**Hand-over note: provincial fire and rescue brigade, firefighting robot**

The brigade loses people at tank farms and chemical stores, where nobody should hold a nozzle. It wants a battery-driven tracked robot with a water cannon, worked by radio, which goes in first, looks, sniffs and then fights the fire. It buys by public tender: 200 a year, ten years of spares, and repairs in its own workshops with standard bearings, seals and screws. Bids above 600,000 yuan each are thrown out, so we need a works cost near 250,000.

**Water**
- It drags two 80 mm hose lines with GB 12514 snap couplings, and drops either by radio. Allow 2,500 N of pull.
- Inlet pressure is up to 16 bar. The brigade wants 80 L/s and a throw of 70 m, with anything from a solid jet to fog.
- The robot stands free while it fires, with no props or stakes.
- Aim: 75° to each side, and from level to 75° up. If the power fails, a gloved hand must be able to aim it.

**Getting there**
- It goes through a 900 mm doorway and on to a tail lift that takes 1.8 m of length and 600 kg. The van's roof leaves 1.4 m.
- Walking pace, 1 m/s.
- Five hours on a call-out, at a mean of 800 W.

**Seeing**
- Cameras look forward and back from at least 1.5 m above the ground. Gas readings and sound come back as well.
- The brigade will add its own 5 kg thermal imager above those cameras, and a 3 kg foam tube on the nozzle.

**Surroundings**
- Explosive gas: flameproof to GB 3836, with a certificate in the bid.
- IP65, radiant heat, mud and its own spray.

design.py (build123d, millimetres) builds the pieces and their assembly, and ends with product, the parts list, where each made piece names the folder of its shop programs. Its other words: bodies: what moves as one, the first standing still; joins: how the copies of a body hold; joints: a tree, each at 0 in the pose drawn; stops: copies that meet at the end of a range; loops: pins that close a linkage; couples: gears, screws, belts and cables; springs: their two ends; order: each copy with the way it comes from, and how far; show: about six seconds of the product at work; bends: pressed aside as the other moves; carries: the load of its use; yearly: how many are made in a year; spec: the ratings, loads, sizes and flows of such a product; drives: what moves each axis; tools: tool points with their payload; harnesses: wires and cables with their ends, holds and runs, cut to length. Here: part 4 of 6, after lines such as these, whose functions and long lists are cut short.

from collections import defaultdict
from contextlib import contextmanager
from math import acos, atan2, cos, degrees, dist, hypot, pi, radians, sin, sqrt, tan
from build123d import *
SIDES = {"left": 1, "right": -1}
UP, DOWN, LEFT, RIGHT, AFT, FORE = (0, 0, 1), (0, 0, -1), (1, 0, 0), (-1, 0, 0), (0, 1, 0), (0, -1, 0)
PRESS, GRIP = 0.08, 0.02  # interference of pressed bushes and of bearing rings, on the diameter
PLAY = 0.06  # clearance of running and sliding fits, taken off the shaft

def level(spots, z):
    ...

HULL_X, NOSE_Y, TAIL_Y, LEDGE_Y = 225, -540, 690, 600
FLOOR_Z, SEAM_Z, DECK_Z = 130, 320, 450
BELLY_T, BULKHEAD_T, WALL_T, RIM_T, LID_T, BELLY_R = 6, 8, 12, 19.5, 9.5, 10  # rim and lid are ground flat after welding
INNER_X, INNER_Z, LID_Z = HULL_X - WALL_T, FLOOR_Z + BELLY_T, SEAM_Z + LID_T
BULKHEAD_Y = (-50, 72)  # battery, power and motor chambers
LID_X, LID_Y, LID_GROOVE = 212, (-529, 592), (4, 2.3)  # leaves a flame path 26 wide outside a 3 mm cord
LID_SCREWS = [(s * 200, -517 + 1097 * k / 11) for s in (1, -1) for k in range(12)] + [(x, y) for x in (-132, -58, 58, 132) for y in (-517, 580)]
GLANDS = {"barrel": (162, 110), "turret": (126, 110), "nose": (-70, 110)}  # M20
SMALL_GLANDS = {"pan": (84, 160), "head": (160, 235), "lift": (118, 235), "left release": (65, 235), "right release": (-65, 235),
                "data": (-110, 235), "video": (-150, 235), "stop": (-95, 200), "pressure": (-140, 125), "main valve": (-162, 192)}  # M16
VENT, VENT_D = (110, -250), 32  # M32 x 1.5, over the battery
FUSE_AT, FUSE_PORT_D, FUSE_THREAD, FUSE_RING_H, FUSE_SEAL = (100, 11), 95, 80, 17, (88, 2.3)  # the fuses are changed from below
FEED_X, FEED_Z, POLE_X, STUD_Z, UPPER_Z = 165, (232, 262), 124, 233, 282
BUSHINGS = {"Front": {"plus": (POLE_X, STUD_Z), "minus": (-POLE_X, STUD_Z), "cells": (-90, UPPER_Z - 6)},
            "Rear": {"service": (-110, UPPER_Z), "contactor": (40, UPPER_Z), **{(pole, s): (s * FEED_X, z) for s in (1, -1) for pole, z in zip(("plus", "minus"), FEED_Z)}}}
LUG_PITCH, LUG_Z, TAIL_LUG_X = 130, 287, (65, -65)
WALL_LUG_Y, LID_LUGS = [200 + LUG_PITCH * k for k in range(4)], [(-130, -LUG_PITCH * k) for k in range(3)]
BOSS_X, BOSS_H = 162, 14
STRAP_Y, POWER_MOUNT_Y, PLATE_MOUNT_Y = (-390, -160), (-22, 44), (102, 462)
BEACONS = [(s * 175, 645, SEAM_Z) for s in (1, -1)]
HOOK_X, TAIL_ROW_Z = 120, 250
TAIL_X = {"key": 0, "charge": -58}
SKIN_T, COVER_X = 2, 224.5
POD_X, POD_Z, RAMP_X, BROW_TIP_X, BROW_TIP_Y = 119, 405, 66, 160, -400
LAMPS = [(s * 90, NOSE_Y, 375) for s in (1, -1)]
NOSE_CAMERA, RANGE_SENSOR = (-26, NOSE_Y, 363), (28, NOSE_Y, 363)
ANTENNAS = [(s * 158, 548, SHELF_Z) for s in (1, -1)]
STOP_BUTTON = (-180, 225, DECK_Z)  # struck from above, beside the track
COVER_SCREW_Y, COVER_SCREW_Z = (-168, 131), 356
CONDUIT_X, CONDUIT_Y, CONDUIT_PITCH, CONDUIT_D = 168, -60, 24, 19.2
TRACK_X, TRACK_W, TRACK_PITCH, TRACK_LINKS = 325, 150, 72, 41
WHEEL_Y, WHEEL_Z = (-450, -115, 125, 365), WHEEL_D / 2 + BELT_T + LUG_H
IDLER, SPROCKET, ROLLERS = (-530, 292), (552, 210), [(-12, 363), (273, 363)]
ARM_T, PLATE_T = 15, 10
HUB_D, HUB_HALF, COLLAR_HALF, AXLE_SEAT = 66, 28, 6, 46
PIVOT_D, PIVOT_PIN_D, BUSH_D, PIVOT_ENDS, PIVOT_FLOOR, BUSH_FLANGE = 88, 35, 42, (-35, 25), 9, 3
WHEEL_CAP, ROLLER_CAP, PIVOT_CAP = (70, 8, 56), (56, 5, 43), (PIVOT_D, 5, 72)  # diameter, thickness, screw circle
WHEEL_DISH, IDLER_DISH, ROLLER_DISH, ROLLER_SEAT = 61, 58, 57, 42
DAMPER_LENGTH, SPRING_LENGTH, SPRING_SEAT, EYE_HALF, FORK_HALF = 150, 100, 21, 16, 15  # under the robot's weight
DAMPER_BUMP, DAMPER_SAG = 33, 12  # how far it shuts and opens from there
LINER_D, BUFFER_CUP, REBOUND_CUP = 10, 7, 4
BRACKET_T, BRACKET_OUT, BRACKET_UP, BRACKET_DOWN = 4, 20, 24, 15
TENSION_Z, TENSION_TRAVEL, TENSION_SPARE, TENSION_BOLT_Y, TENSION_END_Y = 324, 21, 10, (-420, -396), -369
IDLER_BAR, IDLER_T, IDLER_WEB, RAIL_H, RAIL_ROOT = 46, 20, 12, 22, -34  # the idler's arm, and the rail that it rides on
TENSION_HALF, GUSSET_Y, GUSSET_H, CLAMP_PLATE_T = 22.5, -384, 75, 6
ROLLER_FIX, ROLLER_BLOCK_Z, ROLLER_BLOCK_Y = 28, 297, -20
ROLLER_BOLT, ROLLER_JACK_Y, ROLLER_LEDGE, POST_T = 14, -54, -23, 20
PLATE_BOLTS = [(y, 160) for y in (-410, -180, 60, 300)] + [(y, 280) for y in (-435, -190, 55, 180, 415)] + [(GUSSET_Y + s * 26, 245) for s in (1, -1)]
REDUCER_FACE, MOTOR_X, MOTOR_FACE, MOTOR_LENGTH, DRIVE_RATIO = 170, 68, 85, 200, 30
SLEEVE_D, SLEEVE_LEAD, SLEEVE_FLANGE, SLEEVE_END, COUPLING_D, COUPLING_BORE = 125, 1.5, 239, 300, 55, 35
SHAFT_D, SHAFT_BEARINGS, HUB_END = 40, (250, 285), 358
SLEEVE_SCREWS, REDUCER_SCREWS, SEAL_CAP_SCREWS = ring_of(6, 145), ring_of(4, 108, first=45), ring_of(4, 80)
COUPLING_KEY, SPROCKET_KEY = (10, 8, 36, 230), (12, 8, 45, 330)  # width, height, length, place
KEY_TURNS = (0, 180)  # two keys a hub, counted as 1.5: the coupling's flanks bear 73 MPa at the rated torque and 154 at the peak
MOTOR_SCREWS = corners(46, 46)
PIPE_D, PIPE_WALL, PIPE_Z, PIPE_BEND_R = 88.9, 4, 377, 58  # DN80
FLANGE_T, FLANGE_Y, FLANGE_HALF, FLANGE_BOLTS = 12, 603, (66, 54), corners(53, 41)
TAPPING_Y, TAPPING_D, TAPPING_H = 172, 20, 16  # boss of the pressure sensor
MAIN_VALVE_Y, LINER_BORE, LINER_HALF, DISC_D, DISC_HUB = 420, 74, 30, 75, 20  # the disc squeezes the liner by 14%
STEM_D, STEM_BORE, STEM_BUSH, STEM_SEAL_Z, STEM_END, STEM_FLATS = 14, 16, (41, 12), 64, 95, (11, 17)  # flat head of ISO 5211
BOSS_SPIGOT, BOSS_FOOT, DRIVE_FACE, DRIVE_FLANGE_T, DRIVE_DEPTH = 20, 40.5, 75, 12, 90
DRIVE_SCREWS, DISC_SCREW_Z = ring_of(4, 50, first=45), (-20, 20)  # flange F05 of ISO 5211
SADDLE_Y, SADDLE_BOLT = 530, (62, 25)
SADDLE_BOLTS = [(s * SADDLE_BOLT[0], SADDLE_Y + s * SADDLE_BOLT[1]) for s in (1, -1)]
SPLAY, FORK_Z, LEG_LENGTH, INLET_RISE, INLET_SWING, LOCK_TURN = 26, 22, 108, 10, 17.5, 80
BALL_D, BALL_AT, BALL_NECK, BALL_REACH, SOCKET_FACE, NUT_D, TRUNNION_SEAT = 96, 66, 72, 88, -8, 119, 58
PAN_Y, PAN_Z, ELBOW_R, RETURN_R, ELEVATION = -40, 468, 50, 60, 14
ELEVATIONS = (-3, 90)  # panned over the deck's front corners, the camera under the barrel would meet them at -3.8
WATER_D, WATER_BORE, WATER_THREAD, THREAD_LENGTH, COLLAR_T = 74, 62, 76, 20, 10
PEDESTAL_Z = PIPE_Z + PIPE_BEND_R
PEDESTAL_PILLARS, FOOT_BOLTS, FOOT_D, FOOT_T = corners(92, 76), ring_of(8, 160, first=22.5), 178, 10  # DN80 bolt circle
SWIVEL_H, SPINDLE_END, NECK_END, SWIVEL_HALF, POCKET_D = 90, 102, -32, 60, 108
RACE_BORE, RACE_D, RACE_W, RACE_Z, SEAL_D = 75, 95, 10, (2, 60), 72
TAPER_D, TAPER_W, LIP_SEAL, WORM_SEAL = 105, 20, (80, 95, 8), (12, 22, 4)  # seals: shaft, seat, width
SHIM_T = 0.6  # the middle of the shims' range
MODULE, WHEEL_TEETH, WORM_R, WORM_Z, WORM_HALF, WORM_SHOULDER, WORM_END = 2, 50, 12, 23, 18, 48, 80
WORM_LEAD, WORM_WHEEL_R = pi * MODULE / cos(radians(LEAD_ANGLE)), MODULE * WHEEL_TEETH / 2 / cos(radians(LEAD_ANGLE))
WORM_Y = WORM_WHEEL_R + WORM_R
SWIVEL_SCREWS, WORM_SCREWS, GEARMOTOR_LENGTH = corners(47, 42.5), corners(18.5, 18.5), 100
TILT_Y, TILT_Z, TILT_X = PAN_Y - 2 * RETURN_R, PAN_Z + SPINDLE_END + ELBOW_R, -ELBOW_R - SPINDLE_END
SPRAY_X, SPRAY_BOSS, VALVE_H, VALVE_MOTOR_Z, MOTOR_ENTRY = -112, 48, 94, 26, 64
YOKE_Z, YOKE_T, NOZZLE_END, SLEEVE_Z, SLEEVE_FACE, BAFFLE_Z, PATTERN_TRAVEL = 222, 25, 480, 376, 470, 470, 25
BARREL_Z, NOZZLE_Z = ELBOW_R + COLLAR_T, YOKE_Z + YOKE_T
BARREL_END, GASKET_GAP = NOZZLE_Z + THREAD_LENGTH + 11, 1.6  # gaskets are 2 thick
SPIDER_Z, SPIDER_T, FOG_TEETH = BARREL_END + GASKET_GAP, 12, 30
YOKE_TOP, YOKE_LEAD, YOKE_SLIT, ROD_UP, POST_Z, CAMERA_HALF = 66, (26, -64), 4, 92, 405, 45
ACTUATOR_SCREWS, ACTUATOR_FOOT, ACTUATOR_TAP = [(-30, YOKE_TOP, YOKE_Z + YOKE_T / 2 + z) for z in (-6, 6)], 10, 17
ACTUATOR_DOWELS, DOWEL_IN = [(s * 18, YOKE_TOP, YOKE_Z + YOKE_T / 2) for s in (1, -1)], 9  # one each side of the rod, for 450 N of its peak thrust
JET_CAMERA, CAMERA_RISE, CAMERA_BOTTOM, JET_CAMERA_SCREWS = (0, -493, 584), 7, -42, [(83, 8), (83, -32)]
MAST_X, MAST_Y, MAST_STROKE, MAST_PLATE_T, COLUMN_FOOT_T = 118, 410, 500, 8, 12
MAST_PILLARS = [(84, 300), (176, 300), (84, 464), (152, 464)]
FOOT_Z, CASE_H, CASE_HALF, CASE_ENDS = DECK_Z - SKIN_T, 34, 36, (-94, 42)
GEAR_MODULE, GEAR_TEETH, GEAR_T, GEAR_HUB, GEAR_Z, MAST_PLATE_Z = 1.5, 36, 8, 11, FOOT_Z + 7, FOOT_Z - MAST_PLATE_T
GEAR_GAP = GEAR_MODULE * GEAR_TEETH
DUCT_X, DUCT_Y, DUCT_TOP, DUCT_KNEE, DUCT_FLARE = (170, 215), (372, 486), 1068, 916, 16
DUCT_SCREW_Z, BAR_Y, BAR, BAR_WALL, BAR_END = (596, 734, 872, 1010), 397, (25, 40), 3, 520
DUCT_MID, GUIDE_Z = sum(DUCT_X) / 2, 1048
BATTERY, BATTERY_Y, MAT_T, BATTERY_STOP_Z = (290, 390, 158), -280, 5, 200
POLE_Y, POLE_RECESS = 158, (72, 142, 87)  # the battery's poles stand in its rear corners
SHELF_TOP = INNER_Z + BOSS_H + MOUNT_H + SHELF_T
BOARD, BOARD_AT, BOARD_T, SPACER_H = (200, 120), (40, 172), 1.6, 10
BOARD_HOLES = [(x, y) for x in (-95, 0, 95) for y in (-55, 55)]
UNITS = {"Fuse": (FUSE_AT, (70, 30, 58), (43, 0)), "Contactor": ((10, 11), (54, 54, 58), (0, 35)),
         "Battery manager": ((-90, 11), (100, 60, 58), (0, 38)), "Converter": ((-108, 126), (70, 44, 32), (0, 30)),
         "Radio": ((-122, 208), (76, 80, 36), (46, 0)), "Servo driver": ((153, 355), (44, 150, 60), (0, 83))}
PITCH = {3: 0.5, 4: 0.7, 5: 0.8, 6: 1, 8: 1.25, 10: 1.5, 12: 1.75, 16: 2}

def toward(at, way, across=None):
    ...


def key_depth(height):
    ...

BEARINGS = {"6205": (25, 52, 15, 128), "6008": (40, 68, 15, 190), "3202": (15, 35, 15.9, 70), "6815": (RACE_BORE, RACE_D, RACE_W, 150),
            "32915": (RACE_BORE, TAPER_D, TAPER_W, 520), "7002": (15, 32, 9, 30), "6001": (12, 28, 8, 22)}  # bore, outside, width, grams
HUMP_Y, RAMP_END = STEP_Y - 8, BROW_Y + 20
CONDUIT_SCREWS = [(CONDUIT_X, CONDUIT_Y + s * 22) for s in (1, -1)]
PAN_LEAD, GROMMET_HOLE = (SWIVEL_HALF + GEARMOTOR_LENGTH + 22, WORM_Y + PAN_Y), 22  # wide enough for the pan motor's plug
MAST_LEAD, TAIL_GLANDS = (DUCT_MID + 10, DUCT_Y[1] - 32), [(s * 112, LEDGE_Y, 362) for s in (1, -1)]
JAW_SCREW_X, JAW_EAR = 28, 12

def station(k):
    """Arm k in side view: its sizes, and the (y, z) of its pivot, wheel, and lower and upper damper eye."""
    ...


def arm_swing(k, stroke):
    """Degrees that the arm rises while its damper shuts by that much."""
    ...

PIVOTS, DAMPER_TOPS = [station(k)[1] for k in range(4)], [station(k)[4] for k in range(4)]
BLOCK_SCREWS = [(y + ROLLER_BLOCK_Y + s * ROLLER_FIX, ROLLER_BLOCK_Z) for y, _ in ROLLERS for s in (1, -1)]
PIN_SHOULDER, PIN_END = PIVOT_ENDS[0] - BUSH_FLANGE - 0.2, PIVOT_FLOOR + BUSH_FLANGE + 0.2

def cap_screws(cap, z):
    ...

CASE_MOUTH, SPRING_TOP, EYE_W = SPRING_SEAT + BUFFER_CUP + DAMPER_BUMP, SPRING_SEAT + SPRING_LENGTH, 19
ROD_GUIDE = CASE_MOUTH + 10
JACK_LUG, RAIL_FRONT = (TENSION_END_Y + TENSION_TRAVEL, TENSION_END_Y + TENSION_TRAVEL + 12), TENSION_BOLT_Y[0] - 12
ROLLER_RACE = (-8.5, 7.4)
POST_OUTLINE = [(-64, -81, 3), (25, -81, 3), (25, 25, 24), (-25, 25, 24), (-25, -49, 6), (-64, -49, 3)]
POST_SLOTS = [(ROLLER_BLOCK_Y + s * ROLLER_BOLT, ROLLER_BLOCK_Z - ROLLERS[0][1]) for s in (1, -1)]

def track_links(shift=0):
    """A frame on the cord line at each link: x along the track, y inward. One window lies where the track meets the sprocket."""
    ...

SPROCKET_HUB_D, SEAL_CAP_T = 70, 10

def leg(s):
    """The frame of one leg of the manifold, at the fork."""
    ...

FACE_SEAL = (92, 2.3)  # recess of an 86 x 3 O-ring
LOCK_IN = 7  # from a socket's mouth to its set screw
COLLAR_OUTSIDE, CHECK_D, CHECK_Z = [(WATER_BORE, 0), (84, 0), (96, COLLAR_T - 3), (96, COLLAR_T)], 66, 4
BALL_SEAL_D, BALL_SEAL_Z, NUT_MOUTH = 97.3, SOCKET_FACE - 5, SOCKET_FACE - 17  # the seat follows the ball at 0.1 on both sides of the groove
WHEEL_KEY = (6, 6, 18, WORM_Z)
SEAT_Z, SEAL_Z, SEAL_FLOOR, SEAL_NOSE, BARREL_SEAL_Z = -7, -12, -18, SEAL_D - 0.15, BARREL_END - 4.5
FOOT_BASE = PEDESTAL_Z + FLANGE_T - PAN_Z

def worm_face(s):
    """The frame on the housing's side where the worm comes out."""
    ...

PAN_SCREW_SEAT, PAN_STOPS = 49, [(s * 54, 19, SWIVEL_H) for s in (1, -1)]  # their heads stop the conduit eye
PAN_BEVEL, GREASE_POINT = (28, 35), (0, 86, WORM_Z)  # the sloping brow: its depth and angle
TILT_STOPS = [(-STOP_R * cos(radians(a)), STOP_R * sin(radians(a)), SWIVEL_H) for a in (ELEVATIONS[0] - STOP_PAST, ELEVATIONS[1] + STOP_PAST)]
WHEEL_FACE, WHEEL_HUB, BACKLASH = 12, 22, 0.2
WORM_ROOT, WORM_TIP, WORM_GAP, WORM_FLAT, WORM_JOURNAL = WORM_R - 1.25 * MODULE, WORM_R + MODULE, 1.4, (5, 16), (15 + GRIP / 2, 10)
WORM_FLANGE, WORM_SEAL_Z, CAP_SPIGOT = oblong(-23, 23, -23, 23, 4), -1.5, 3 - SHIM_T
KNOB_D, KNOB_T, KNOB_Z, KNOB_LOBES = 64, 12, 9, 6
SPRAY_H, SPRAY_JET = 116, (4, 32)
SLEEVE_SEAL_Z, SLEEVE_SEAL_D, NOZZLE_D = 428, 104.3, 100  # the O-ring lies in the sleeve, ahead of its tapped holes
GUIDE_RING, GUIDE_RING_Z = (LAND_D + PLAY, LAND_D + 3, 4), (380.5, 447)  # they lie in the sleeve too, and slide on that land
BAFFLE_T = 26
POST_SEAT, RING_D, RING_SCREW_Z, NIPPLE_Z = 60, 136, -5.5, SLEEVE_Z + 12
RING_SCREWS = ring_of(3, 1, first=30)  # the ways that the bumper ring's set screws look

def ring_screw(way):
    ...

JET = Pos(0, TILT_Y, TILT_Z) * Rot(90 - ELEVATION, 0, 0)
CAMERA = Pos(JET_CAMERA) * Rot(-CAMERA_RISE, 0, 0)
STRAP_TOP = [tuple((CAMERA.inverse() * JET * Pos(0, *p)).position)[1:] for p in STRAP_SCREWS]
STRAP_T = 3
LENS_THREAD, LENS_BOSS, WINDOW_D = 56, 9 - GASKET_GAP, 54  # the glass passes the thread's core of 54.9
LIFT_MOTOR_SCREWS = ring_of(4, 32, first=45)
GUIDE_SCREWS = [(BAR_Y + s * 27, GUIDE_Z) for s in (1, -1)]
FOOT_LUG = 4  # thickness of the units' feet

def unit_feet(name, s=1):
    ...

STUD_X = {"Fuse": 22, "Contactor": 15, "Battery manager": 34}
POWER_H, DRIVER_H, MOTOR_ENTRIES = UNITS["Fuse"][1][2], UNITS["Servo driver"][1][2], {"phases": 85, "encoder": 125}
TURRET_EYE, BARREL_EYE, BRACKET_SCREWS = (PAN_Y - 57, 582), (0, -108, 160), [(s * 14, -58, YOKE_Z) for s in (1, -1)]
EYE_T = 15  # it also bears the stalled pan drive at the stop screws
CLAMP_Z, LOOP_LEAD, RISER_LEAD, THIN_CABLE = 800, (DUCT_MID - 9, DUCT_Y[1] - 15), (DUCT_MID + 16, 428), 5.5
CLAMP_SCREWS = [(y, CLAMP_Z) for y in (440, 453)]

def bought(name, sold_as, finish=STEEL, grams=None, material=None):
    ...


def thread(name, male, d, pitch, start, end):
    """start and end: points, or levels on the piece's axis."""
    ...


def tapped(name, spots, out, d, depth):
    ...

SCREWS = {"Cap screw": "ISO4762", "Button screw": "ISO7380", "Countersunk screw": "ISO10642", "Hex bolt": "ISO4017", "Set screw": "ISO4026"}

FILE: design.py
for name, mouth in (("Inlet socket", -BALL_AT), ("Hose coupling", 0), ("Barrel", BARREL_Z), ("Nozzle body", NOZZLE_Z)):
    thread(name, False, WATER_THREAD, 2, mouth, mouth + 17)
thread("Inlet socket", True, 110, 2, SOCKET_FACE - 16, SOCKET_FACE)
thread("Socket nut", False, 110, 2, NUT_MOUTH, SOCKET_FACE - 4)
thread("Trunnion screw, thread lock", True, 10, 1.5, 0, -9.5)
thread("Baffle stem", True, 12, 1.75, SPIDER_Z + 2, SPIDER_Z - 19)
thread("Baffle stem", True, 12, 1.75, BAFFLE_Z + BAFFLE_T - 2, BAFFLE_Z + BAFFLE_T + 19)
thread("Sleeve post", True, 8, 1.25, -2, -9.7)
thread("Sleeve post", True, 8, 1.25, ROD_UP - POST_SEAT + 5.5, ROD_UP - POST_SEAT + 15)
tapped("Pattern sleeve", [(0, POST_SEAT, POST_Z)], AFT, 8, 10)


# ======== Where each copy lies, in the order in which it is fitted
PLACES, BODIES = defaultdict(list), defaultdict(list, hull=[])
ORDER, JOINS, JOINTS, STOPS, LOOPS, COUPLES, SPRINGS, BENDS, DRIVES = ([] for _ in range(9))
BENCHES = [(ORDER, "hull")]
WORLD, HOLDERS = Location(), {}


@contextmanager
def group(name, body=None):
    """What is fitted inside is built aside, and belongs to that body."""
    BENCHES.append(([], body or BENCHES[-1][1]))
    yield
    ORDER.append({"group": name, "steps": BENCHES.pop()[0]})


def spot(frame, *local):
    return tuple((frame * Pos(*local)).position)


def heading(frame, local=UP):
    return tuple((frame * Pos(local)).position - frame.position)


def step(names, way=None, travel=60, **words):
    BENCHES[-1][0].append({"put": [names] if isinstance(names, str) else names, **({"from": way, "travel": travel} if way else {}), **words})


def place(piece, where, body=None):
    PLACES[piece].append(where)
    name = f"{piece}-{len(PLACES[piece])}"
    BODIES[body or BENCHES[-1][1]].append(name)
    return name


def fit(piece, where, way=UP, travel=60, body=None, join=None, to=(), **words):
    """Puts one copy in place; way is where it comes from, in its own coordinates."""
    name = place(piece, where, body)
    step(name, way and heading(where, way), travel, **words)
    JOINS.extend([name, other, join] for other in to)
    return name


def weld(piece, where, way, *to, travel=60):
    return fit(piece, where, way, travel, join="weld", to=to)


def screw(piece, frame, spots, out=UP, body=None, **path):
    kind, _, size = piece.partition(",")[0].rpartition(" ")
    bought(piece, f"{SCREWS[kind]} {size}")
    names = [place(piece, frame * toward(p, out), body) for p in spots]
    step(names, None if path else heading(frame, out), int(size.partition("x")[2]) + 3, **path)
    return names


def bearing(size, where, inner, outer, way=UP, travel=60):
    """inner, outer: the bodies that its two rings turn with."""
    rings = [place(f"Bearing {size} inner", where, inner), place(f"Bearing {size} outer", where, outer)]
    step(rings, heading(where, way), travel)
    return rings


def joint(name, kind, on, at, axis, moves=None, **words):
    JOINTS.append({"name": name, "type": kind, "on": on, "moves": moves or name, "at": tuple(at), "axis": tuple(axis), **words})


def lifted(frame, z, way=1):
    """A frame z further along; for way -1 it is turned over first."""
    return frame * Rot(90 - 90 * way, 0, 0) * Pos(0, 0, z)


def outward(s, at, x=TRACK_X):
    """On side s at (y, z), with Z pointing away from the hull and Y up."""
    return toward((s * x, *at), (s, 0, 0), (0, s, 0))


def side_view(x, at=(0, 0)):
    """For pieces drawn in the robot's y and z."""
    return toward((x, *at), LEFT, AFT)


def build_tub():
    belly = fit("Belly plate", WORLD, None)
    for y in (*STRAP_Y, *POWER_MOUNT_Y, *PLATE_MOUNT_Y):
        for s in (1, -1):
            weld("Floor boss", Pos(s * BOSS_X, y, INNER_Z), UP, belly)
    weld("Fuse ring", Pos(*FUSE_AT, INNER_Z), UP, belly)
    walls = [weld("Tub wall", side_view(x), way, belly) for x, way in ((INNER_X, UP), (-HULL_X, DOWN))]
    for (side, s), wall in zip(SIDES.items(), walls):
        for k, y in enumerate(WALL_LUG_Y):
            HOLDERS[side, k] = weld("Tie lug", toward((s * INNER_X, y, LUG_Z), (-s, 0, 0), AFT), UP, wall)
    for k, x in enumerate(TAIL_LUG_X):
        HOLDERS["tail", k] = weld("Tie lug", toward((x, TAIL_Y - BELLY_T, LUG_Z), FORE, LEFT), UP, belly, travel=120)
    for s in (1, -1):
        weld("Battery stop", toward((0, BATTERY_Y + s * (BATTERY[1] / 2 + 0.5), BATTERY_STOP_Z), UP, (s, 0, 0)), UP, *walls, travel=140)
    bulkheads = [weld(f"{which} bulkhead", toward((0, y, 0), FORE, LEFT), AFT, belly, *walls, travel=200) for which, y in zip(BUSHINGS, BULKHEAD_Y)]
    weld("Tub rim", Pos(0, 0, SEAM_Z - RIM_T), UP, belly, *walls, *bulkheads)
    for s in (1, -1):
        weld("Tow hook", side_view(s * HOOK_X, (TAIL_Y, TAIL_ROW_Z)), LEFT, belly)
    for (which, spots), y in zip(BUSHINGS.items(), BULKHEAD_Y):
        for key, (x, z) in spots.items():
            HOLDERS[key] = place("Small bushing" if key == "contactor" else "Large bushing", toward((x, y + BULKHEAD_T / 2, z), AFT, LEFT))
        step([HOLDERS[key] for key in spots], path=[(0, 26, 0), (0, 0, 120)])
    for piece, key in (("Key switch", "key"), ("Charging socket", "charge")):
        frame = toward((TAIL_X[key], TAIL_Y, TAIL_ROW_Z), AFT, RIGHT)
        fit(piece, frame)
        fit("Panel nut M20", lifted(frame, BELLY_T, -1), None, path=[(0, -200, 0), (0, 0, 120)])
    for at in BEACONS:
        step([place("Beacon", Pos(at)), place("Beacon dome", Pos(at))], UP)
        fit("Panel nut M20", lifted(Pos(at), BELLY_T, -1), None, path=[(0, 0, -30), (0, -200, 0), (-at[0] / 2, 0, 0), (0, 0, 100)])


def build_drive(side, s):
    shaft_body, rotor_body = f"{side} sprocket", f"{side} rotor"
    axis = toward((0, *SPROCKET), (s, 0, 0), FORE)
    motor = toward((s * MOTOR_X, SPROCKET[0] - MOTOR_FACE, SPROCKET[1]), FORE, LEFT)
    reducer = [place("Reducer case", axis), place("Reducer input", motor, rotor_body), place("Reducer output", axis, shaft_body)]
    step(reducer, path=[(0, 0, 6), (0, -200, 0), (-s * 40, 0, 0), (0, 0, 220)])
    with group(f"{side} shaft", shaft_body):
        shaft = fit("Sprocket shaft", axis, None)
        fit("Race spacer", lifted(axis, SHAFT_BEARINGS[0] + BEARINGS["6008"][2]), UP, 100, "hull")
        rings = [bearing("6008", lifted(axis, z), shaft_body, "hull", way, 90) for z, way in zip(SHAFT_BEARINGS, (DOWN, UP))]
        for piece, d, key in (("Coupling key", COUPLING_BORE + GRIP, COUPLING_KEY), ("Sprocket key", SHAFT_D, SPROCKET_KEY)):
            for turn in KEY_TURNS:
                fit(piece, axis * Rot(0, 0, turn) * Pos(d / 2 - key_depth(key[1]), 0, key[3]), LEFT)
        fit("Drive coupling", axis, DOWN, join="press", to=[shaft])
    with group(f"{side} sleeve"):
        fit("Stepped sleeve", axis, None)
        fit("Wall O-ring", lifted(axis, HULL_X - WALL_T / 2), DOWN)
    step(f"@{side} sleeve", (s, 0, 0), 90)
    screw("Cap screw M8x25, thread lock", axis, level(SLEEVE_SCREWS, SLEEVE_FLANGE))
    step([place("Bonded seal", axis * Pos(at)) for at in level(REDUCER_SCREWS, SLEEVE_FLANGE)], (s, 0, 0), 90)
    screw("Cap screw M8x80, thread lock", axis, level(REDUCER_SCREWS, SLEEVE_FLANGE + 1))
    step(f"@{side} shaft", (s, 0, 0), 140)
    with group(f"{side} seal cap"):
        cap = fit("Seal cap", lifted(axis, SLEEVE_END), None)
        fit("Shaft seal", lifted(axis, SLEEVE_END + 2), join="press", to=[cap])
    step(f"@{side} seal cap", (s, 0, 0), 80)  # cap, hub and end plate are bedded in flange sealant
    screw("Button screw M5x16", axis, level(SEAL_CAP_SCREWS, SLEEVE_END + SEAL_CAP_T))
    JOINS.extend([inner, shaft, "press"] for inner, _ in rings)
    joint(shaft_body, "hinge", "hull", (s * TRACK_X, *SPROCKET), LEFT)
    joint(rotor_body, "hinge", "hull", motor.position, FORE)
    COUPLES.append({"follows": rotor_body, "drive": shaft_body, "ratio": s * DRIVE_RATIO, "between": reducer[1:], "unit": True})
    return motor


def build_motor(side, frame, k):
    pair = [place("Drive motor", frame), place("Drive rotor", frame, f"{side} rotor")]
    step(pair, path=[(0, -50, 0), (0, 0, 200)])
    JOINS.append([f"Reducer input-{k + 1}", pair[1], "press"])  # a keyed transition fit, k6 in H7
    screw("Cap screw M8x25, thread lock", frame, level(MOTOR_SCREWS, 12), path=[(0, -230, 0), (0, 0, 200)])
    # 6.4 N m x 30 x 0.93 at 46 A pulls 2.8 kN on two tracks; 100 rpm is 1.32 m/s; a 70% grade asks 204 N m (53 A), and the brakes hold 4.7 kN
    DRIVES.append({"joint": f"{side} sprocket", "by": pair, "rated": 178, "peak": 375, "speed": 600, "brake": True})


def build_axle(frame, hub, carrier, body):
    """A live axle with its bearings and seals, in the hub of an arm."""
    fit("Wheel axle", frame, UP, 110, body)
    for way in (1, -1):
        _, outer = bearing("6205", lifted(frame, COLLAR_HALF, way), body, carrier)
        JOINS.append([outer, hub, "press"])
        fit("Wheel seal", lifted(frame, HUB_HALF - 7, way), join="press", to=[hub])
    joint(body, "hinge", carrier, frame.position, LEFT)


def close_with_cap(piece, cap, frame, z, body):
    fit(piece, lifted(frame, z), body=body)
    screw(f"Button screw M4x{16 if cap is WHEEL_CAP else 12}", frame, cap_screws(cap, z + cap[1]), body=body)


def build_wheel(frame, way, body, tyre=True):
    """The outer wheel of a pair, or for way -1 the inner one."""
    end = lifted(frame, 0, way)
    if tyre:
        with group(f"{body} {way:+}", body):
            fit("Tyre", end, join="glue", to=[fit("Road wheel", end, None)])
        step(f"@{body} {way:+}", heading(end))
    else:
        fit("Idler wheel", end, body=body)
    fit("Axle nut, thread lock", lifted(end, AXLE_SEAT), body=body)
    close_with_cap("Wheel cap", WHEEL_CAP, end, WHEEL_DISH if tyre else IDLER_DISH, body)


def roller_frame(s, k):
    return lifted(side_view(s * TRACK_X, ROLLERS[k]), sum(ROLLER_RACE) / 2)


def build_roller_end(end, body):
    fit("Return roller", end, body=body)
    fit("Roller nut, thread lock", lifted(end, ROLLER_SEAT), body=body)
    close_with_cap("Roller cap", ROLLER_CAP, end, ROLLER_DISH, body)


def pin_fork(frame, body):
    fit("Shoulder screw", lifted(frame, FORK_HALF), UP, 44, body)
    fit("Lock nut M6", lifted(frame, FORK_HALF, -1), None, body=body, path=[heading(frame, (0, 0, -14)), (0, -200, 0)])


def build_station(side, s, k):
    sizes, pivot, wheel_at, low, top = station(k)
    arm, wheels, case, ram = (f"{side} {what} {k + 1}" for what in ("arm", "wheel", "damper", "damper rod"))
    way, droop = sizes["way"], radians(sizes["droop"])
    plate = toward((s * TRACK_X, *pivot), (way, 0, 0), (0, way * cos(droop), -sin(droop)))
    damper = toward((s * TRACK_X, *low), (0, top[0] - low[0], top[1] - low[1]), (0, low[1] - top[1], top[0] - low[0]))
    with group(case, case):
        pair = [place("Damper body", damper), place("Damper rod", damper, ram)]
        buffer = place("Damper buffer", lifted(damper, SPRING_SEAT), ram)
        rebound = place("Rebound buffer", lifted(damper, ROD_GUIDE - REBOUND_CUP))
        step([*pair, buffer, rebound])
        BENDS.extend([[buffer, pair[0]], [rebound, pair[1]]])
        spring = fit("Coil spring", lifted(damper, SPRING_SEAT), UP, 150)
        fit("Preload ring", lifted(damper, SPRING_TOP))
        for out in (AFT, FORE):
            fit("Eye bush", damper * toward((0, 0, DAMPER_LENGTH), out), body="hull")
    with group(arm, arm):
        boss = fit("Pivot boss", outward(s, pivot), None)
        web = weld("Trailing arm" if k else "Leading arm", plate, LEFT, boss)
        eye = web if k else weld("Crank lug", plate, AFT, boss)
        hub = weld("Wheel hub", outward(s, wheel_at), UP, web)
        fit("Eye liner", lifted(outward(s, low), -ARM_T / 2), join="press", to=[eye])
        fit("Pivot bush", lifted(outward(s, pivot), PIVOT_FLOOR), join="press", to=[boss])
        fit("Pivot bush", lifted(outward(s, pivot), -PIVOT_ENDS[0], -1), join="press", to=[boss])
        build_axle(outward(s, wheel_at), hub, arm, wheels)
        if k:
            step(f"@{case}", heading(damper))
            pin_fork(outward(s, low), ram)
        build_wheel(outward(s, wheel_at), -1, wheels)
    if not k:
        step(f"@{case}", heading(damper, DOWN))
    step(f"@{arm}", (s, 0, 0), 160, turn={"at": tuple(plate.position), "axis": (way, 0, 0), "angle": -14 if k else -24})
    if not k:
        pin_fork(outward(s, low), ram)
    fit("Pivot washer", lifted(outward(s, pivot), PIN_END))
    screw("Hex bolt M10x20, thread lock", outward(s, pivot), [(0, 0, PIN_END + 5)])
    close_with_cap("Pivot cap", PIVOT_CAP, outward(s, pivot), PIVOT_ENDS[1], arm)
    joint(arm, "hinge", "hull", plate.position, (way, 0, 0), range=[round(arm_swing(k, -DAMPER_SAG) + 0.05, 1), round(arm_swing(k, DAMPER_BUMP) - 0.05, 1)])
    joint(case, "hinge", "hull", (s * TRACK_X, *top), LEFT)
    joint(ram, "slide", case, damper.position, heading(damper), range=[-DAMPER_SAG, DAMPER_BUMP])
    LOOPS.append({"between": [ram, arm], "at": tuple(damper.position), "axis": LEFT})
    SPRINGS.append({"copy": spring, "from": [ram, spot(damper, 0, 0, SPRING_SEAT)], "to": [case, spot(damper, 0, 0, SPRING_TOP)]})
    STOPS.extend({"joint": arm, "at": at, "between": pair} for at in JOINTS[-3]["range"])


def build_roller(side, s, k):
    body, frame = f"{side} roller {k + 1}", side_view(s * TRACK_X, ROLLERS[k])
    with group(body):
        post = fit("Roller post", frame, None)
        _, outer = bearing("3202", lifted(frame, ROLLER_RACE[0]), body, "hull")
        JOINS.append([outer, post, "press"])
        fit("Post circlip", lifted(frame, ROLLER_RACE[1]), join="snap", to=[post])
        fit("Roller axle", roller_frame(s, k), UP, 80, body)
        build_roller_end(lifted(roller_frame(s, k), 0, -s), body)
        fit("Jack nut", frame * toward((ROLLER_JACK_Y, POST_OUTLINE[-1][1], 0), AFT), UP, 20)
        screw("Hex bolt M8x70", frame, [(ROLLER_JACK_Y, POST_SLOTS[0][1] + ROLLER_LEDGE + 70, 0)], AFT)
    step(f"@{body}", UP, 110)
    screw("Hex bolt M10x35, thread lock", frame, level(POST_SLOTS, s * POST_T / 2), (0, 0, s))
    joint(body, "hinge", "hull", frame.position, LEFT)


def build_running_gear(side, s):
    slide, jack = f"{side} tensioner", f"{side} jack screw"
    frame, block = side_view(s * (HULL_X + PLATE_T / 2)), toward((s * TRACK_X, 0, TENSION_Z), (s, 0, 0), AFT)
    with group(f"{side} running gear"):
        plate = fit(f"{side.capitalize()} side plate", frame, None)
        for piece, spots in (("Pivot pin", PIVOTS), ("Damper boss", DAMPER_TOPS)):
            for at in spots:
                weld(piece, outward(s, at), UP, plate)
        weld(f"{side.capitalize()} twin bracket", outward(s, DAMPER_TOPS[1]), UP, plate)
        for at in DAMPER_TOPS[2:]:
            cheeks = [weld("Bracket cheek", outward(s, at) * Pos(x, 0, 0), UP, plate) for x in (-36, 36)]
            weld("Spring bracket", outward(s, at), UP, plate, *cheeks)
        weld("Tensioner gusset", outward(s, (GUSSET_Y, TENSION_Z - TENSION_HALF)), UP, plate, weld("Tensioner block", block, UP, plate), travel=110)
        screw("Hex bolt M10x45, thread lock", block, [(TENSION_END_Y + 45, 0, 0)], LEFT, jack, path=[(0, 36, 0), (0, 0, 60)])
        for y, _ in ROLLERS:
            fit("Roller block", outward(s, (y + ROLLER_BLOCK_Y, ROLLER_BLOCK_Z)))
        screw("Countersunk screw M10x25, thread lock", frame, level(BLOCK_SCREWS, -s * PLATE_T / 2), (0, 0, -s))
    step(f"@{side} running gear", (s, 0, 0), 150)
    screw("Hex bolt M10x20, thread lock", frame, level([p for p in PLATE_BOLTS if p[0] < JACK_LUG[1]], s * PLATE_T / 2), (0, 0, s), path=[(s * 200, 0, 0)])
    screw("Hex bolt M10x20, thread lock", frame, level([p for p in PLATE_BOLTS if p[0] > JACK_LUG[1]], s * PLATE_T / 2), (0, 0, s))
    for k in range(4):
        build_station(side, s, k)
        screw("Hex bolt M8x50, thread lock", outward(s, DAMPER_TOPS[k]), [(0, 0, BRACKET_OUT)])
    for k in range(2):
        build_roller(side, s, k)
    with group(slide, slide):
        arm = fit("Idler arm", side_view(s * TRACK_X, IDLER), None)
        build_axle(outward(s, IDLER), weld("Wheel hub", outward(s, IDLER), UP, arm), slide, f"{side} idler")
        build_wheel(outward(s, IDLER), -1, f"{side} idler", tyre=False)
    step(f"@{slide}", FORE, 120)
    pad = fit("Clamp plate", lifted(block, IDLER_WEB / 2))
    screw("Cap screw M10x35, thread lock", block, [(y, 0, IDLER_WEB / 2 + CLAMP_PLATE_T) for y in TENSION_BOLT_Y])
    turns = 360 * TENSION_TRAVEL / PITCH[10]
    # The screw pushes the arm forward and the track pushes it back, so the two move together
    # A new track is taut as drawn; slot and screw go 10 further forward as it stretches
    joint(jack, "screw", "hull", spot(block, JACK_LUG[0], 0, 0), AFT, pitch=PITCH[10], range=[0, turns])
    joint(slide, "slide", "hull", spot(block, TENSION_BOLT_Y[0], 0, 0), AFT, range=[0, TENSION_TRAVEL], after={jack: turns}, holds_by=[pad, arm])


def build_track(side, s):
    """With the hull on stands, the endless track slides on from the side with the sprocket laid in it. The outer wheels follow, and shut its horns in."""
    sprocket, axis, window = f"{side} sprocket", toward((0, *SPROCKET), (s, 0, 0), FORE), track_links()[0].position
    with group(sprocket, sprocket):
        hub = fit("Sprocket hub", axis, None)
        weld("Sprocket", toward((s * TRACK_X, *SPROCKET), (s, 0, 0), (0, window.X - SPROCKET[0], window.Y - SPROCKET[1])), UP, hub)
    with group(f"{side} track"):
        track = fit("Track", side_view(s * TRACK_X), None)
        step(f"@{sprocket}", path=[(0, -300, 0), (s * 150, 0, 0)])
    step(f"@{side} track", (s, 0, 0), 160)
    fit("End plate", lifted(axis, HUB_END), body=sprocket)
    screw("Hex bolt M12x25, thread lock", axis, [(0, 0, HUB_END + 6)], body=sprocket)
    build_wheel(outward(s, IDLER), 1, f"{side} idler", tyre=False)
    for k, y in enumerate(WHEEL_Y, 1):
        build_wheel(outward(s, (y, WHEEL_Z)), 1, f"{side} wheel {k}")
    for k in range(len(ROLLERS)):
        build_roller_end(lifted(roller_frame(s, k), 0, s), f"{side} roller {k + 1}")
    first = lambda body, piece: next(name for name in BODIES[f"{side} {body}"] if name.startswith(piece + "-"))
    for body, piece in [("idler", "Idler wheel"), *[(f"wheel {k}", "Tyre") for k in (1, 2, 3, 4)], *[(f"roller {k}", "Return roller") for k in (1, 2)]]:
        COUPLES.append({"follows": f"{side} {body}", "drive": f"{side} sprocket", "between": [first(body, piece), first("sprocket", "Sprocket")], "belt": track})


def build_shelf(piece, mounts, units):
    spots = [(s * BOSS_X, y) for s in (1, -1) for y in mounts]
    step([place("Rubber mount", Pos(p)) for p in level(spots, INNER_Z + BOSS_H)], UP, 200)
    with group(piece):
        fit(piece, Pos(0, 0, SHELF_TOP), None)
        for name, s in units:
            x, y = UNITS[name][0]
            fit(name, Pos(s * x, y, SHELF_TOP))
            screw("Cap screw M4x10", WORLD, level(unit_feet(name, s), SHELF_TOP + FOOT_LUG))
    step(f"@{piece}", UP, 200)
    screw("Cap screw M6x12", WORLD, level(spots, SHELF_TOP))


RING_T = 1.5  # a cable lug under a terminal nut


def stud(unit, s, above):
    if unit == "Battery":
        return s * POLE_X, BATTERY_Y + POLE_Y, INNER_Z + MAT_T + POLE_RECESS[2] + above
    x, y = UNITS[unit][0]
    return x + s * STUD_X[unit], y, SHELF_TOP + POWER_H + above


def build_electrics():
    fit("Battery mat", Pos(0, BATTERY_Y, INNER_Z), UP, 200, join="glue", to=["Belly plate-1"])
    fit("Battery", Pos(0, BATTERY_Y, INNER_Z + MAT_T), UP, 200)
    for y in STRAP_Y:
        fit("Battery strap", Pos(0, y, INNER_Z + BOSS_H), UP, 200)
        screw("Cap screw M6x12", WORLD, [(s * BOSS_X, y, INNER_Z + BOSS_H + 2) for s in (1, -1)])
    build_shelf("Power shelf", POWER_MOUNT_Y, [("Fuse", 1), ("Contactor", 1), ("Battery manager", 1)])
    build_shelf("Control shelf", PLATE_MOUNT_Y, [("Converter", 1), ("Radio", 1), ("Servo driver", 1), ("Servo driver", -1)])
    board = Pos(*BOARD_AT, SHELF_TOP + SPACER_H)
    step([place("Board spacer", board * Pos(p)) for p in level(BOARD_HOLES, -SPACER_H)], UP, 200)
    fit("Control board", board, UP, 200)
    screw("Cap screw M3x6", board, level(BOARD_HOLES, BOARD_T))
    fit("Link bar", Pos(0, *stud("Fuse", 1, 0)[1:]), UP, 100)
    stacks = {"Fuse": (RING_T, 2), "Contactor": (2, 2 * RING_T), "Battery manager": (2 * RING_T, RING_T), "Battery": (RING_T, RING_T)}
    step([place("Terminal nut", Pos(stud(unit, s, height))) for unit, heights in stacks.items() for s, height in zip((1, -1), heights)], UP, 100)
    with group("fuse plug"):
        fit("Fuse plug", Pos(*FUSE_AT, INNER_Z), None)
        fit("Plug O-ring", Pos(*FUSE_AT, INNER_Z + FUSE_SEAL[1] / 2))
    step("@fuse plug", DOWN, 30)


def build_main_valve(pipe):
    """It is drawn shut. Liner, disc and the disc's screws go in through the pipe's flange."""
    body, stem, bore = "main valve", toward((0, MAIN_VALVE_Y, PIPE_Z), RIGHT, UP), toward((0, MAIN_VALVE_Y, PIPE_Z), AFT, RIGHT)
    reach = FLANGE_Y - MAIN_VALVE_Y + 50
    bosses = {way: weld(piece, lifted(stem, 0, way), UP, pipe) for way, piece in ((-1, "Valve boss"), (1, "Valve neck"))}
    for way, boss in bosses.items():
        fit("Stem bush", lifted(stem, STEM_BUSH[0], way), (0, 0, way), 140, join="press", to=[boss])
    liner = fit("Valve liner", bore, UP, reach, join="glue", to=[pipe])
    BENDS.append([liner, fit("Valve disc", bore, UP, reach, body)])
    with group("valve stem", body):
        fit("Valve stem", stem, None)
        fit("Valve O-ring", lifted(stem, STEM_SEAL_Z))
    step("@valve stem", RIGHT, 140)
    screw("Button screw M6x16, thread lock", stem, [(0, DISC_HUB / 2, z) for z in DISC_SCREW_Z], AFT, body, path=[(0, reach, 0)])
    pair = [place("Valve actuator", lifted(stem, DRIVE_FACE)), place("Valve actuator hub", lifted(stem, DRIVE_FACE), body)]
    step(pair, RIGHT)
    screw("Cap screw M6x100, thread lock", stem, level(DRIVE_SCREWS, DRIVE_FACE + DRIVE_DEPTH))
    joint(body, "hinge", "hull", stem.position, RIGHT, range=[0, 90])
    DRIVES.append({"joint": body, "by": pair, "rated": 40, "peak": 50, "speed": 11})

def build_lid_and_pipe():
    with group("lid"):
        lid = fit("Lid", Pos(0, 0, SEAM_Z), None)
        for k, at in enumerate(level(LID_LUGS, LID_Z)):
            HOLDERS["lid", k] = weld("Tie lug", toward(at, UP, AFT), UP, lid)
        for piece, spots in (("Mast pillar", MAST_PILLARS), ("Monitor pillar", [(x, y + PAN_Y) for x, y, _ in PEDESTAL_PILLARS]), ("Weld stud", SADDLE_BOLTS)):
            for at in level(spots, LID_Z):
                weld(piece, Pos(at), UP, lid)
        for x, y in [(s * LID_SCREWS[0][0], y) for s in (1, -1) for y in COVER_SCREW_Y]:
            weld("Cover bracket", toward((x, y, LID_Z), UP, (x, 0, 0)), UP, lid)
        fit("Lid seal", Pos(0, 0, SEAM_Z + LID_GROOVE[1] / 2), DOWN)
        for piece, spots in (("Cable gland", GLANDS), ("Small gland", SMALL_GLANDS)):
            HOLDERS.update({key: place(piece, Pos(*at, LID_Z)) for key, at in spots.items()})
            step([HOLDERS[key] for key in spots], UP)
        fit("Relief vent", Pos(*VENT, LID_Z))
    step("@lid", UP, 120)
    screw("Cap screw M8x20", WORLD, level(LID_SCREWS, LID_Z))
    with group("pipe"):
        pipe = fit("Main pipe", toward((0, PAN_Y + PIPE_BEND_R, PIPE_Z), AFT, LEFT), None)
        elbow = weld("Riser bend", toward((0, PAN_Y + PIPE_BEND_R, PEDESTAL_Z), LEFT, FORE), LEFT, pipe)
        weld("Pedestal plate", Pos(0, PAN_Y, PEDESTAL_Z), UP, elbow)
        weld("Pipe flange", INLET, UP, pipe)
        for turn in (0, 180):
            weld("Pipe saddle", Pos(0, SADDLE_Y, LID_Z) * Rot(0, 0, turn), DOWN, pipe)
        tapping = toward((PIPE_WALL + 1.5 - PIPE_D / 2, TAPPING_Y, PIPE_Z), RIGHT, AFT)
        weld("Sensor boss", tapping, UP, pipe)
        build_main_valve(pipe)
        fit("Pressure sensor", lifted(tapping, TAPPING_H))
    step("@pipe", UP, 150)
    screw("Countersunk screw M8x25", Pos(0, PAN_Y, PEDESTAL_Z + FLANGE_T), PEDESTAL_PILLARS)
    step([place("Lock nut M8", Pos(at)) for at in level(SADDLE_BOLTS, LID_Z + 2)], UP)


def build_cover():
    with group("cover"):
        deck = fit("Deck", WORLD, None)
        weld("Cover side", side_view(COVER_X - SKIN_T), UP, deck)
        weld("Cover side", side_view(-COVER_X), DOWN, deck)
        panel = weld("Nose panel", WORLD, UP, deck, travel=150)
        for side, s in SIDES.items():
            cheek = weld("Ramp cheek", side_view(RAMP_X - SKIN_T if s > 0 else -RAMP_X), FORE, panel, travel=150)
            wall = weld(f"{side.capitalize()} brow side", WORLD, UP, deck, travel=120)
            weld(f"{side.capitalize()} brow", WORLD, (0, -0.6, 0.8), panel, cheek, wall)
        weld("Hump wall", toward((0, LEDGE_Y, 0), FORE, LEFT), DOWN, deck, weld("Pipe hump", WORLD, UP, deck))
        fit("Rating plate", Pos(0, (HUMP_Y + LEDGE_Y) / 2, DECK_Z), join="glue", to=["Pipe hump-1"])
        for parts, at, out, nut in [*[(("Headlamp", "Headlamp lens"), p, FORE, 36) for p in LAMPS], (("Nose camera", "Nose camera lens"), NOSE_CAMERA, FORE, 24),
                                    (("Range sensor",), RANGE_SENSOR, FORE, 16), (("Stop button",), STOP_BUTTON, UP, 20), *[(("Antenna",), p, UP, 16) for p in ANTENNAS]]:
            step([place(part, toward(at, out, LEFT)) for part in parts], out)
            fit(f"Panel nut M{nut}", lifted(toward(at, out, LEFT), SKIN_T, -1), UP, 45)
        for side, at in zip(SIDES, TAIL_GLANDS):  # with its nut off, each goes back in with its lead and plug
            HOLDERS[side, "tail"] = fit("Small gland", lifted(toward(at, AFT, LEFT), SKIN_T, -1))
            fit("Panel nut M16", toward(at, AFT, LEFT))
        with group("conduit clamp"):
            jaws = [Pos(CONDUIT_X, CONDUIT_Y, DECK_Z - SKIN_T) * Rot(0, 0, turn) for turn in (0, 180)]
            for jaw, way in zip(jaws, (None, AFT)):
                fit("Conduit block", jaw, way)
            for jaw in jaws:
                screw("Cap screw M4x25", jaw, [(JAW_SCREW_X, JAW_EAR, -6)], AFT)
        step("@conduit clamp", DOWN)
        screw("Button screw M4x12", WORLD, level(CONDUIT_SCREWS, DECK_Z))
        fit("Grommet", Pos(*PAN_LEAD, DECK_Z), join="snap", to=[deck])
    step("@cover", UP, DUCT_TOP - SEAM_Z + 20)
    for s in (1, -1):
        screw("Button screw M5x8", WORLD, [(s * COVER_X, y, COVER_SCREW_Z) for y in COVER_SCREW_Y], (s, 0, 0))


INLET = toward((0, FLANGE_Y + FLANGE_T, PIPE_Z), AFT, RIGHT)


def lock_thread(frame, d, mouth, length, body=None):
    screw(f"Set screw M5x{length}, thread lock", frame, [(0, -d / 2 - length, mouth + LOCK_IN)], FORE, body, path=[heading(frame, (0, -30, 0))])


def build_inlets():
    with group("inlets"):
        fork = fit("Manifold", INLET, None)
        for s in SIDES.values():
            weld("Inlet collar", lifted(INLET * leg(-s), LEG_LENGTH), UP, fork)
        for side, s in SIDES.items():
            body, collar = f"{side} inlet", lifted(INLET * leg(-s), LEG_LENGTH)
            ball = lifted(collar, COLLAR_T + BALL_AT)
            tube = ball * Rot(-INLET_RISE, 0, 0)
            fit("Check valve", lifted(collar, CHECK_Z))
            fit("Joint gasket", lifted(collar, COLLAR_T + THREAD_LENGTH))
            fit("Inlet socket", ball)
            lock_thread(ball, WATER_THREAD, -BALL_AT, 6)
            seal = fit("Ball O-ring", lifted(ball, BALL_SEAL_Z))
            with group(body):
                fit("Socket nut", ball, None)
                pipe = place("Ball tube", tube, body)
                step(pipe, heading(ball, DOWN), 120, turn={"at": tuple(ball.position), "axis": heading(ball, LEFT), "angle": INLET_RISE})
                for way in (LEFT, RIGHT):
                    fit("Trunnion screw, thread lock", ball * toward(Vector(way) * TRUNNION_SEAT, way))
            step(f"@{body}", heading(ball))
            lock_thread(ball, 110, NUT_MOUTH, 6)
            fit("Joint gasket", lifted(tube, BALL_REACH), body=body)
            fit("Hose coupling", lifted(tube, BALL_REACH - THREAD_LENGTH) * Rot(0, 0, 90 - s * LOCK_TURN), body=body)
            joint(body, "hinge", "hull", ball.position, heading(ball, RIGHT), range=[-INLET_SWING - INLET_RISE, INLET_SWING - INLET_RISE], holds_by=[seal, pipe])
        fit("Flange O-ring", lifted(INLET, FACE_SEAL[1] / 2), DOWN)
    step("@inlets", AFT, 120)
    for x, y, _ in FLANGE_BOLTS:
        screw("Hex bolt M10x25", INLET, [(x, y, FLANGE_T)], path=[(0, 27, 0), (0, 0, 3 * y)] if y > 0 else [(0, 27, 0), (-x, 0, 0), (0, 0, 150)])


def build_swivel(name, frame, stops, fixed, moving, spindle_copy, cover):
    """Housing, bearings and worm drive go on over the spindle's free end. The housing's flanges are bedded in sealant"""
    worm_body, keyed = f"{name} worm", frame * Rot(0, 0, 90)
    with group(f"{name} housing", fixed):
        housing = fit(f"{name.capitalize()} housing", frame, None)
        fit("Swivel seal", lifted(frame, SWIVEL_H - LIP_SEAL[2]), join="press", to=[housing])
        fit("Grease nipple", frame * toward(GREASE_POINT, AFT))
        screw("Cap screw M6x12", frame, stops)
    step(f"@{name} housing", heading(frame, DOWN), 120)
    _, outer = bearing("32915", lifted(frame, RACE_Z[1]), moving, fixed, DOWN, 110)
    JOINS.append([outer, housing, "press"])
    fit("Swivel spacer", lifted(frame, WORM_Z + WHEEL_HUB / 2 + SHIM_T), DOWN, 100, moving)
    fit("Spindle shim", lifted(frame, WORM_Z + WHEEL_HUB / 2), DOWN, 100, moving)
    fit("Wheel key", keyed * Pos(RACE_BORE / 2 - key_depth(WHEEL_KEY[1]), 0, WORM_Z), None, body=moving, path=[heading(frame, (0, 6, 0)), heading(frame, (0, 0, -60))])
    fit("Worm wheel", lifted(keyed, WORM_Z), DOWN, body=moving)
    _, outer = bearing("6815", lifted(frame, RACE_Z[0]), moving, fixed, DOWN)
    JOINS.append([outer, cover, "press"])
    fit("Spindle circlip", lifted(frame, RACE_Z[0] - 2.5), DOWN, body=moving, join="snap", to=[spindle_copy])
    axis = frame * toward((0, WORM_Y, WORM_Z), LEFT, FORE)
    worm = fit("Worm", axis, UP, 150, worm_body, lead=WORM_LEAD, at=tuple(axis.position))
    for way in (1, -1):
        inner, _ = bearing("7002", lifted(axis, WORM_SHOULDER, way), worm_body, fixed)
        JOINS.append([inner, worm, "press"])
    motor, cap = frame * worm_face(1), frame * worm_face(-1)
    pair = [place("Swivel motor", motor, fixed), place("Swivel motor shaft", motor, worm_body)]
    step(pair, heading(motor))
    fit("Worm shim", lifted(cap, -CAP_SPIGOT - SHIM_T), body=fixed)
    with group(f"{name} worm cap", fixed):
        fit("Worm seal", lifted(cap, WORM_SEAL_Z), DOWN, join="press", to=[fit("Worm cap", cap, None)])
    step(f"@{name} worm cap", heading(cap))
    for face in (motor, cap):
        screw("Cap screw M4x10", face, level(WORM_SCREWS, 4), body=fixed)
    fit("Hand knob", lifted(cap, KNOB_Z), body=worm_body)
    screw("Set screw M5x10, thread lock", cap, [(-WORM_FLAT[0] - 10, 0, KNOB_Z + KNOB_T / 2)], RIGHT, worm_body)
    joint(worm_body, "hinge", fixed, axis.position, heading(axis))
    COUPLES.append({"follows": worm_body, "drive": name, "ratio": WHEEL_TEETH if name == "pan" else -WHEEL_TEETH, "between": [worm, f"Worm wheel-{len(PLACES['Worm wheel'])}"]})
    DRIVES.append({"joint": name, "by": pair, "rated": 75, "peak": 120, "speed": 7.2})  # 5 N m x 50 x 0.3 at 2 A; the peak is at 3.2 A


PAN, TILT = Pos(0, PAN_Y, PAN_Z), toward((TILT_X, TILT_Y, TILT_Z), LEFT, UP)
SPRAY = Pos(SPRAY_X, PAN_Y, TILT_Z + SPRAY_BOSS)


def build_monitor():
    with group("monitor foot"):
        fit("Monitor foot", PAN, None)
        fit("Flange O-ring", lifted(PAN, FOOT_BASE + FACE_SEAL[1] / 2), DOWN)
    step("@monitor foot", UP)
    screw("Hex bolt M8x20", PAN, level(FOOT_BOLTS, FOOT_BASE + FOOT_T))
    with group("turret", "turret"):
        riser = fit("Swivel spindle", PAN * Rot(0, 0, 90), None)
        elbow = weld("Elbow", toward((-ELBOW_R, PAN_Y, TILT_Z - ELBOW_R), FORE, LEFT), AFT, riser)
        casting = weld("Return bend", toward((TILT_X + NECK_END, PAN_Y - RETURN_R, TILT_Z), UP, AFT), AFT, elbow)
        weld("Tilt cover", TILT, UP, casting)
        weld("Conduit eye", side_view(0), RIGHT, riser)
        build_swivel("pan", PAN, PAN_STOPS, "hull", "turret", riser, "Monitor foot-1")
        fit("Swivel O-ring", lifted(PAN, SEAL_Z), DOWN)
    fit("Race shim", lifted(PAN, RACE_Z[0] - SHIM_T))
    step("@turret", UP)
    screw("Cap screw M6x60", PAN, level(SWIVEL_SCREWS, PAN_SCREW_SEAT), path=[(0, 0, 200)])
    with group("cradle", "barrel"):
        trunnion = fit("Swivel spindle", TILT * Rot(0, 0, 90), None)
        elbow = weld("Elbow", JET * toward((-ELBOW_R, 0, ELBOW_R), FORE, DOWN), AFT, trunnion)
        weld("Threaded collar", lifted(JET, ELBOW_R), UP, elbow)
        weld("Stop lug", TILT * Rot(0, 0, 180 - ELEVATION) * Rot(90, 0, 0), LEFT, trunnion)
        build_swivel("tilt", TILT, TILT_STOPS, "turret", "barrel", trunnion, "Tilt cover-1")
        fit("Swivel O-ring", lifted(TILT, SEAL_Z), DOWN)
    way_in = [(30, 0, 0), (0, -200, 100)]
    fit("Race shim", lifted(TILT, RACE_Z[0] - SHIM_T), None, body="turret", path=way_in)
    step("@cradle", path=way_in)
    for s in (1, -1):
        screw("Cap screw M6x25", TILT, level([p for p in SWIVEL_SCREWS if s * p[0] > 0], -12), DOWN, "turret", path=[(-28, 0, 0), (0, 0, s * 40), (-150, 0, 0)])
    with group("pattern sleeve", "sleeve"):
        sleeve = fit("Pattern sleeve", JET, None)
        fit("Sleeve O-ring", lifted(JET, SLEEVE_SEAL_Z))  # fitted with silicone grease
        for z, way in zip(GUIDE_RING_Z, (DOWN, UP)):
            fit("Guide ring", lifted(JET, z - GUIDE_RING[2] / 2), way, join="snap", to=[sleeve])
        fit("Tooth ring", lifted(JET, SLEEVE_FACE))
        fit("Bumper ring", lifted(JET, SLEEVE_FACE))
        for way in RING_SCREWS:
            screw("Set screw M5x10, thread lock", lifted(JET, SLEEVE_FACE), [ring_screw(way)], tuple(Vector(way).normalized()))
        fit("Grease nipple", JET * toward((0, -POST_SEAT, NIPPLE_Z), FORE))
        fit("Sleeve post", JET * toward((0, POST_SEAT, POST_Z), AFT))
    with group("barrel", "barrel"):
        fit("Barrel", JET, None)
        fit("Swivel O-ring", lifted(JET, BARREL_SEAL_Z))
        fit("Joint gasket", lifted(JET, BARREL_Z + THREAD_LENGTH), DOWN)
    step("@barrel", heading(JET))
    lock_thread(JET, WATER_THREAD, BARREL_Z, 10, "barrel")
    with group("yoke", "barrel"):
        yoke = fit("Nozzle yoke", JET, None)
        for at in ACTUATOR_DOWELS:
            fit("Dowel", lifted(JET * toward(at, AFT), -DOWEL_IN), join="press", to=[yoke])
        fit("Conduit bracket", JET, FORE)
        HOLDERS["barrel conduit"] = fit("Conduit fitting", lifted(JET * Pos(BARREL_EYE), SKIN_T, -1))
        fit("Panel nut M20", JET * Pos(BARREL_EYE))
        screw("Button screw M5x12, thread lock", JET, level(BRACKET_SCREWS, YOKE_Z - SKIN_T), DOWN)
    step("@yoke", heading(JET), 130)
    for s in (1, -1):
        screw("Hex bolt M8x20, thread lock", JET, [(s * ((80 - PLAY) / 2 + 20), 0, YOKE_Z + YOKE_T / 2)], (s, 0, 0), "barrel")
    with group("nozzle", "barrel"):
        fit("Nozzle body", JET, None)
        with group("stem"):
            fit("Stem spider", lifted(JET, SPIDER_Z), None)
            fit("Baffle stem", JET)
            fit("Baffle nut", lifted(JET, -SPIDER_Z, -1))
        step("@stem", heading(JET, DOWN), 280)
        fit("Joint gasket", lifted(JET, BARREL_END), DOWN)
        fit("Baffle", lifted(JET, BAFFLE_Z))
        fit("Baffle nut", lifted(JET, BAFFLE_Z + BAFFLE_T))
        step("@pattern sleeve", heading(JET), 160)
    step("@nozzle", heading(JET))
    lock_thread(JET, WATER_THREAD, NOZZLE_Z, 10, "barrel")
    pair = [place("Nozzle actuator", JET, "barrel"), place("Actuator rod", JET, "sleeve")]
    step(pair, heading(JET, AFT))
    screw("Cap screw M6x25, thread lock", JET, [(x, y + ACTUATOR_FOOT, z) for x, y, z in ACTUATOR_SCREWS], AFT, "barrel")
    fit("Post nut, thread lock", JET * toward((0, ROD_UP + 6, POST_Z), AFT), body="sleeve")
    with group("jet camera", "barrel"):
        fit("Jet camera", CAMERA, None)
        glaze(CAMERA * toward((0, 0, 0), FORE))
        for s in (1, -1):
            fit("Camera strap", CAMERA * side_view(CAMERA_HALF if s > 0 else -CAMERA_HALF - STRAP_T), (0, 0, s))
            screw("Button screw M5x12, thread lock", CAMERA, [(s * (CAMERA_HALF + STRAP_T), *p) for p in JET_CAMERA_SCREWS], (s, 0, 0))
    step("@jet camera", heading(CAMERA, DOWN), 50)
    for s in (1, -1):
        screw("Button screw M5x12, thread lock", CAMERA, [(s * (CAMERA_HALF + STRAP_T), *p) for p in STRAP_TOP], (s, 0, 0), "barrel")
    HOLDERS["turret conduit"] = fit("Conduit fitting", side_view(EYE_T / 2, TURRET_EYE), body="turret")
    fit("Spray valve", SPRAY, body="turret")
    fit("Spray nozzle", lifted(SPRAY, VALVE_H), body="turret")
    fit("Spray deflector", lifted(SPRAY, VALVE_H + SPRAY_H), body="turret")
    joint("pan", "hinge", "hull", PAN.position, UP, "turret", range=[-90, 90])
    # The full recoil, 3.6 kN at 620 above the ground, is more than the weight holds with a level jet. So the main valve opens only as far as the barrel's
    # elevation allows, trimmed by pressure sensor and inclinometer: 2.0 kN (60 L/s) up to level, rising evenly to 3.6 kN (80 L/s) at 30 degrees, where the jet
    # carries furthest. That leaves a margin of 1.2 against tipping at any pan, and asks a friction of 0.45. Without power or an encoder, its spring shuts it.
    # On a slope of angle a the recoil is held to cos a - sin a / 0.45 of that.
    joint("tilt", "hinge", "turret", TILT.position, RIGHT, "barrel", range=[a - ELEVATION for a in ELEVATIONS])
    joint("pattern", "slide", "barrel", spot(JET, 0, 0, SLEEVE_Z), heading(JET), "sleeve", range=[0, PATTERN_TRAVEL])
    DRIVES.append({"joint": "pattern", "by": pair, "rated": 600, "peak": 900, "speed": 6})


def glaze(frame):
    fit("Window gasket", lifted(frame, LENS_BOSS))
    fit("Camera window", lifted(frame, 9))
    fit("Lens bezel", frame)


def build_mast_base():
    motor, clocked = Pos(MAST_X, MAST_Y - GEAR_GAP, MAST_PLATE_Z), Rot(0, 0, 180 / GEAR_TEETH)
    with group("mast base"):
        plate = fit("Mast plate", Pos(0, 0, MAST_PLATE_Z), None)
        sides = [weld("Duct side", side_view(x), AFT, plate) for x in (DUCT_X[0], DUCT_X[1] - SKIN_T)]
        weld("Duct front", Pos(DUCT_MID, 0, 0), FORE, plate, *sides)
        weld("Duct heel", Pos(DUCT_MID, 0, 0), AFT, plate)
        HOLDERS["duct"] = fit("Small gland", toward((*MAST_LEAD, MAST_PLATE_Z), DOWN))
        pair = [place("Lift motor", motor), place("Lift motor shaft", motor * clocked, "lift pinion")]
        step(pair, DOWN)
        screw("Button screw M4x16", motor, level(LIFT_MOTOR_SCREWS, MAST_PLATE_T))
        seat = lifted(motor * clocked, GEAR_Z + GEAR_T - MAST_PLATE_Z)
        fit("Lift gear", lifted(seat, 0, -1), DOWN, body="lift pinion")
        fit("Gear nut, thread lock", seat, body="lift pinion")
        fit("Bar guide", Pos(DUCT_MID, BAR_Y, GUIDE_Z))
        fit("Duct clamp", Pos(DUCT_MID, 0, CLAMP_Z), AFT, 70)
        for s, x in zip((-1, 1), DUCT_X):
            screw("Button screw M4x10", WORLD, [(x, *p) for p in GUIDE_SCREWS + CLAMP_SCREWS], (s, 0, 0))
    step("@mast base", UP, 120)
    screw("Countersunk screw M8x25", WORLD, level(MAST_PILLARS, FOOT_Z))
    joint("lift pinion", "hinge", "hull", motor.position, UP)
    DRIVES.append({"joint": "lift", "by": pair, "rated": 400, "peak": 800, "speed": 20})
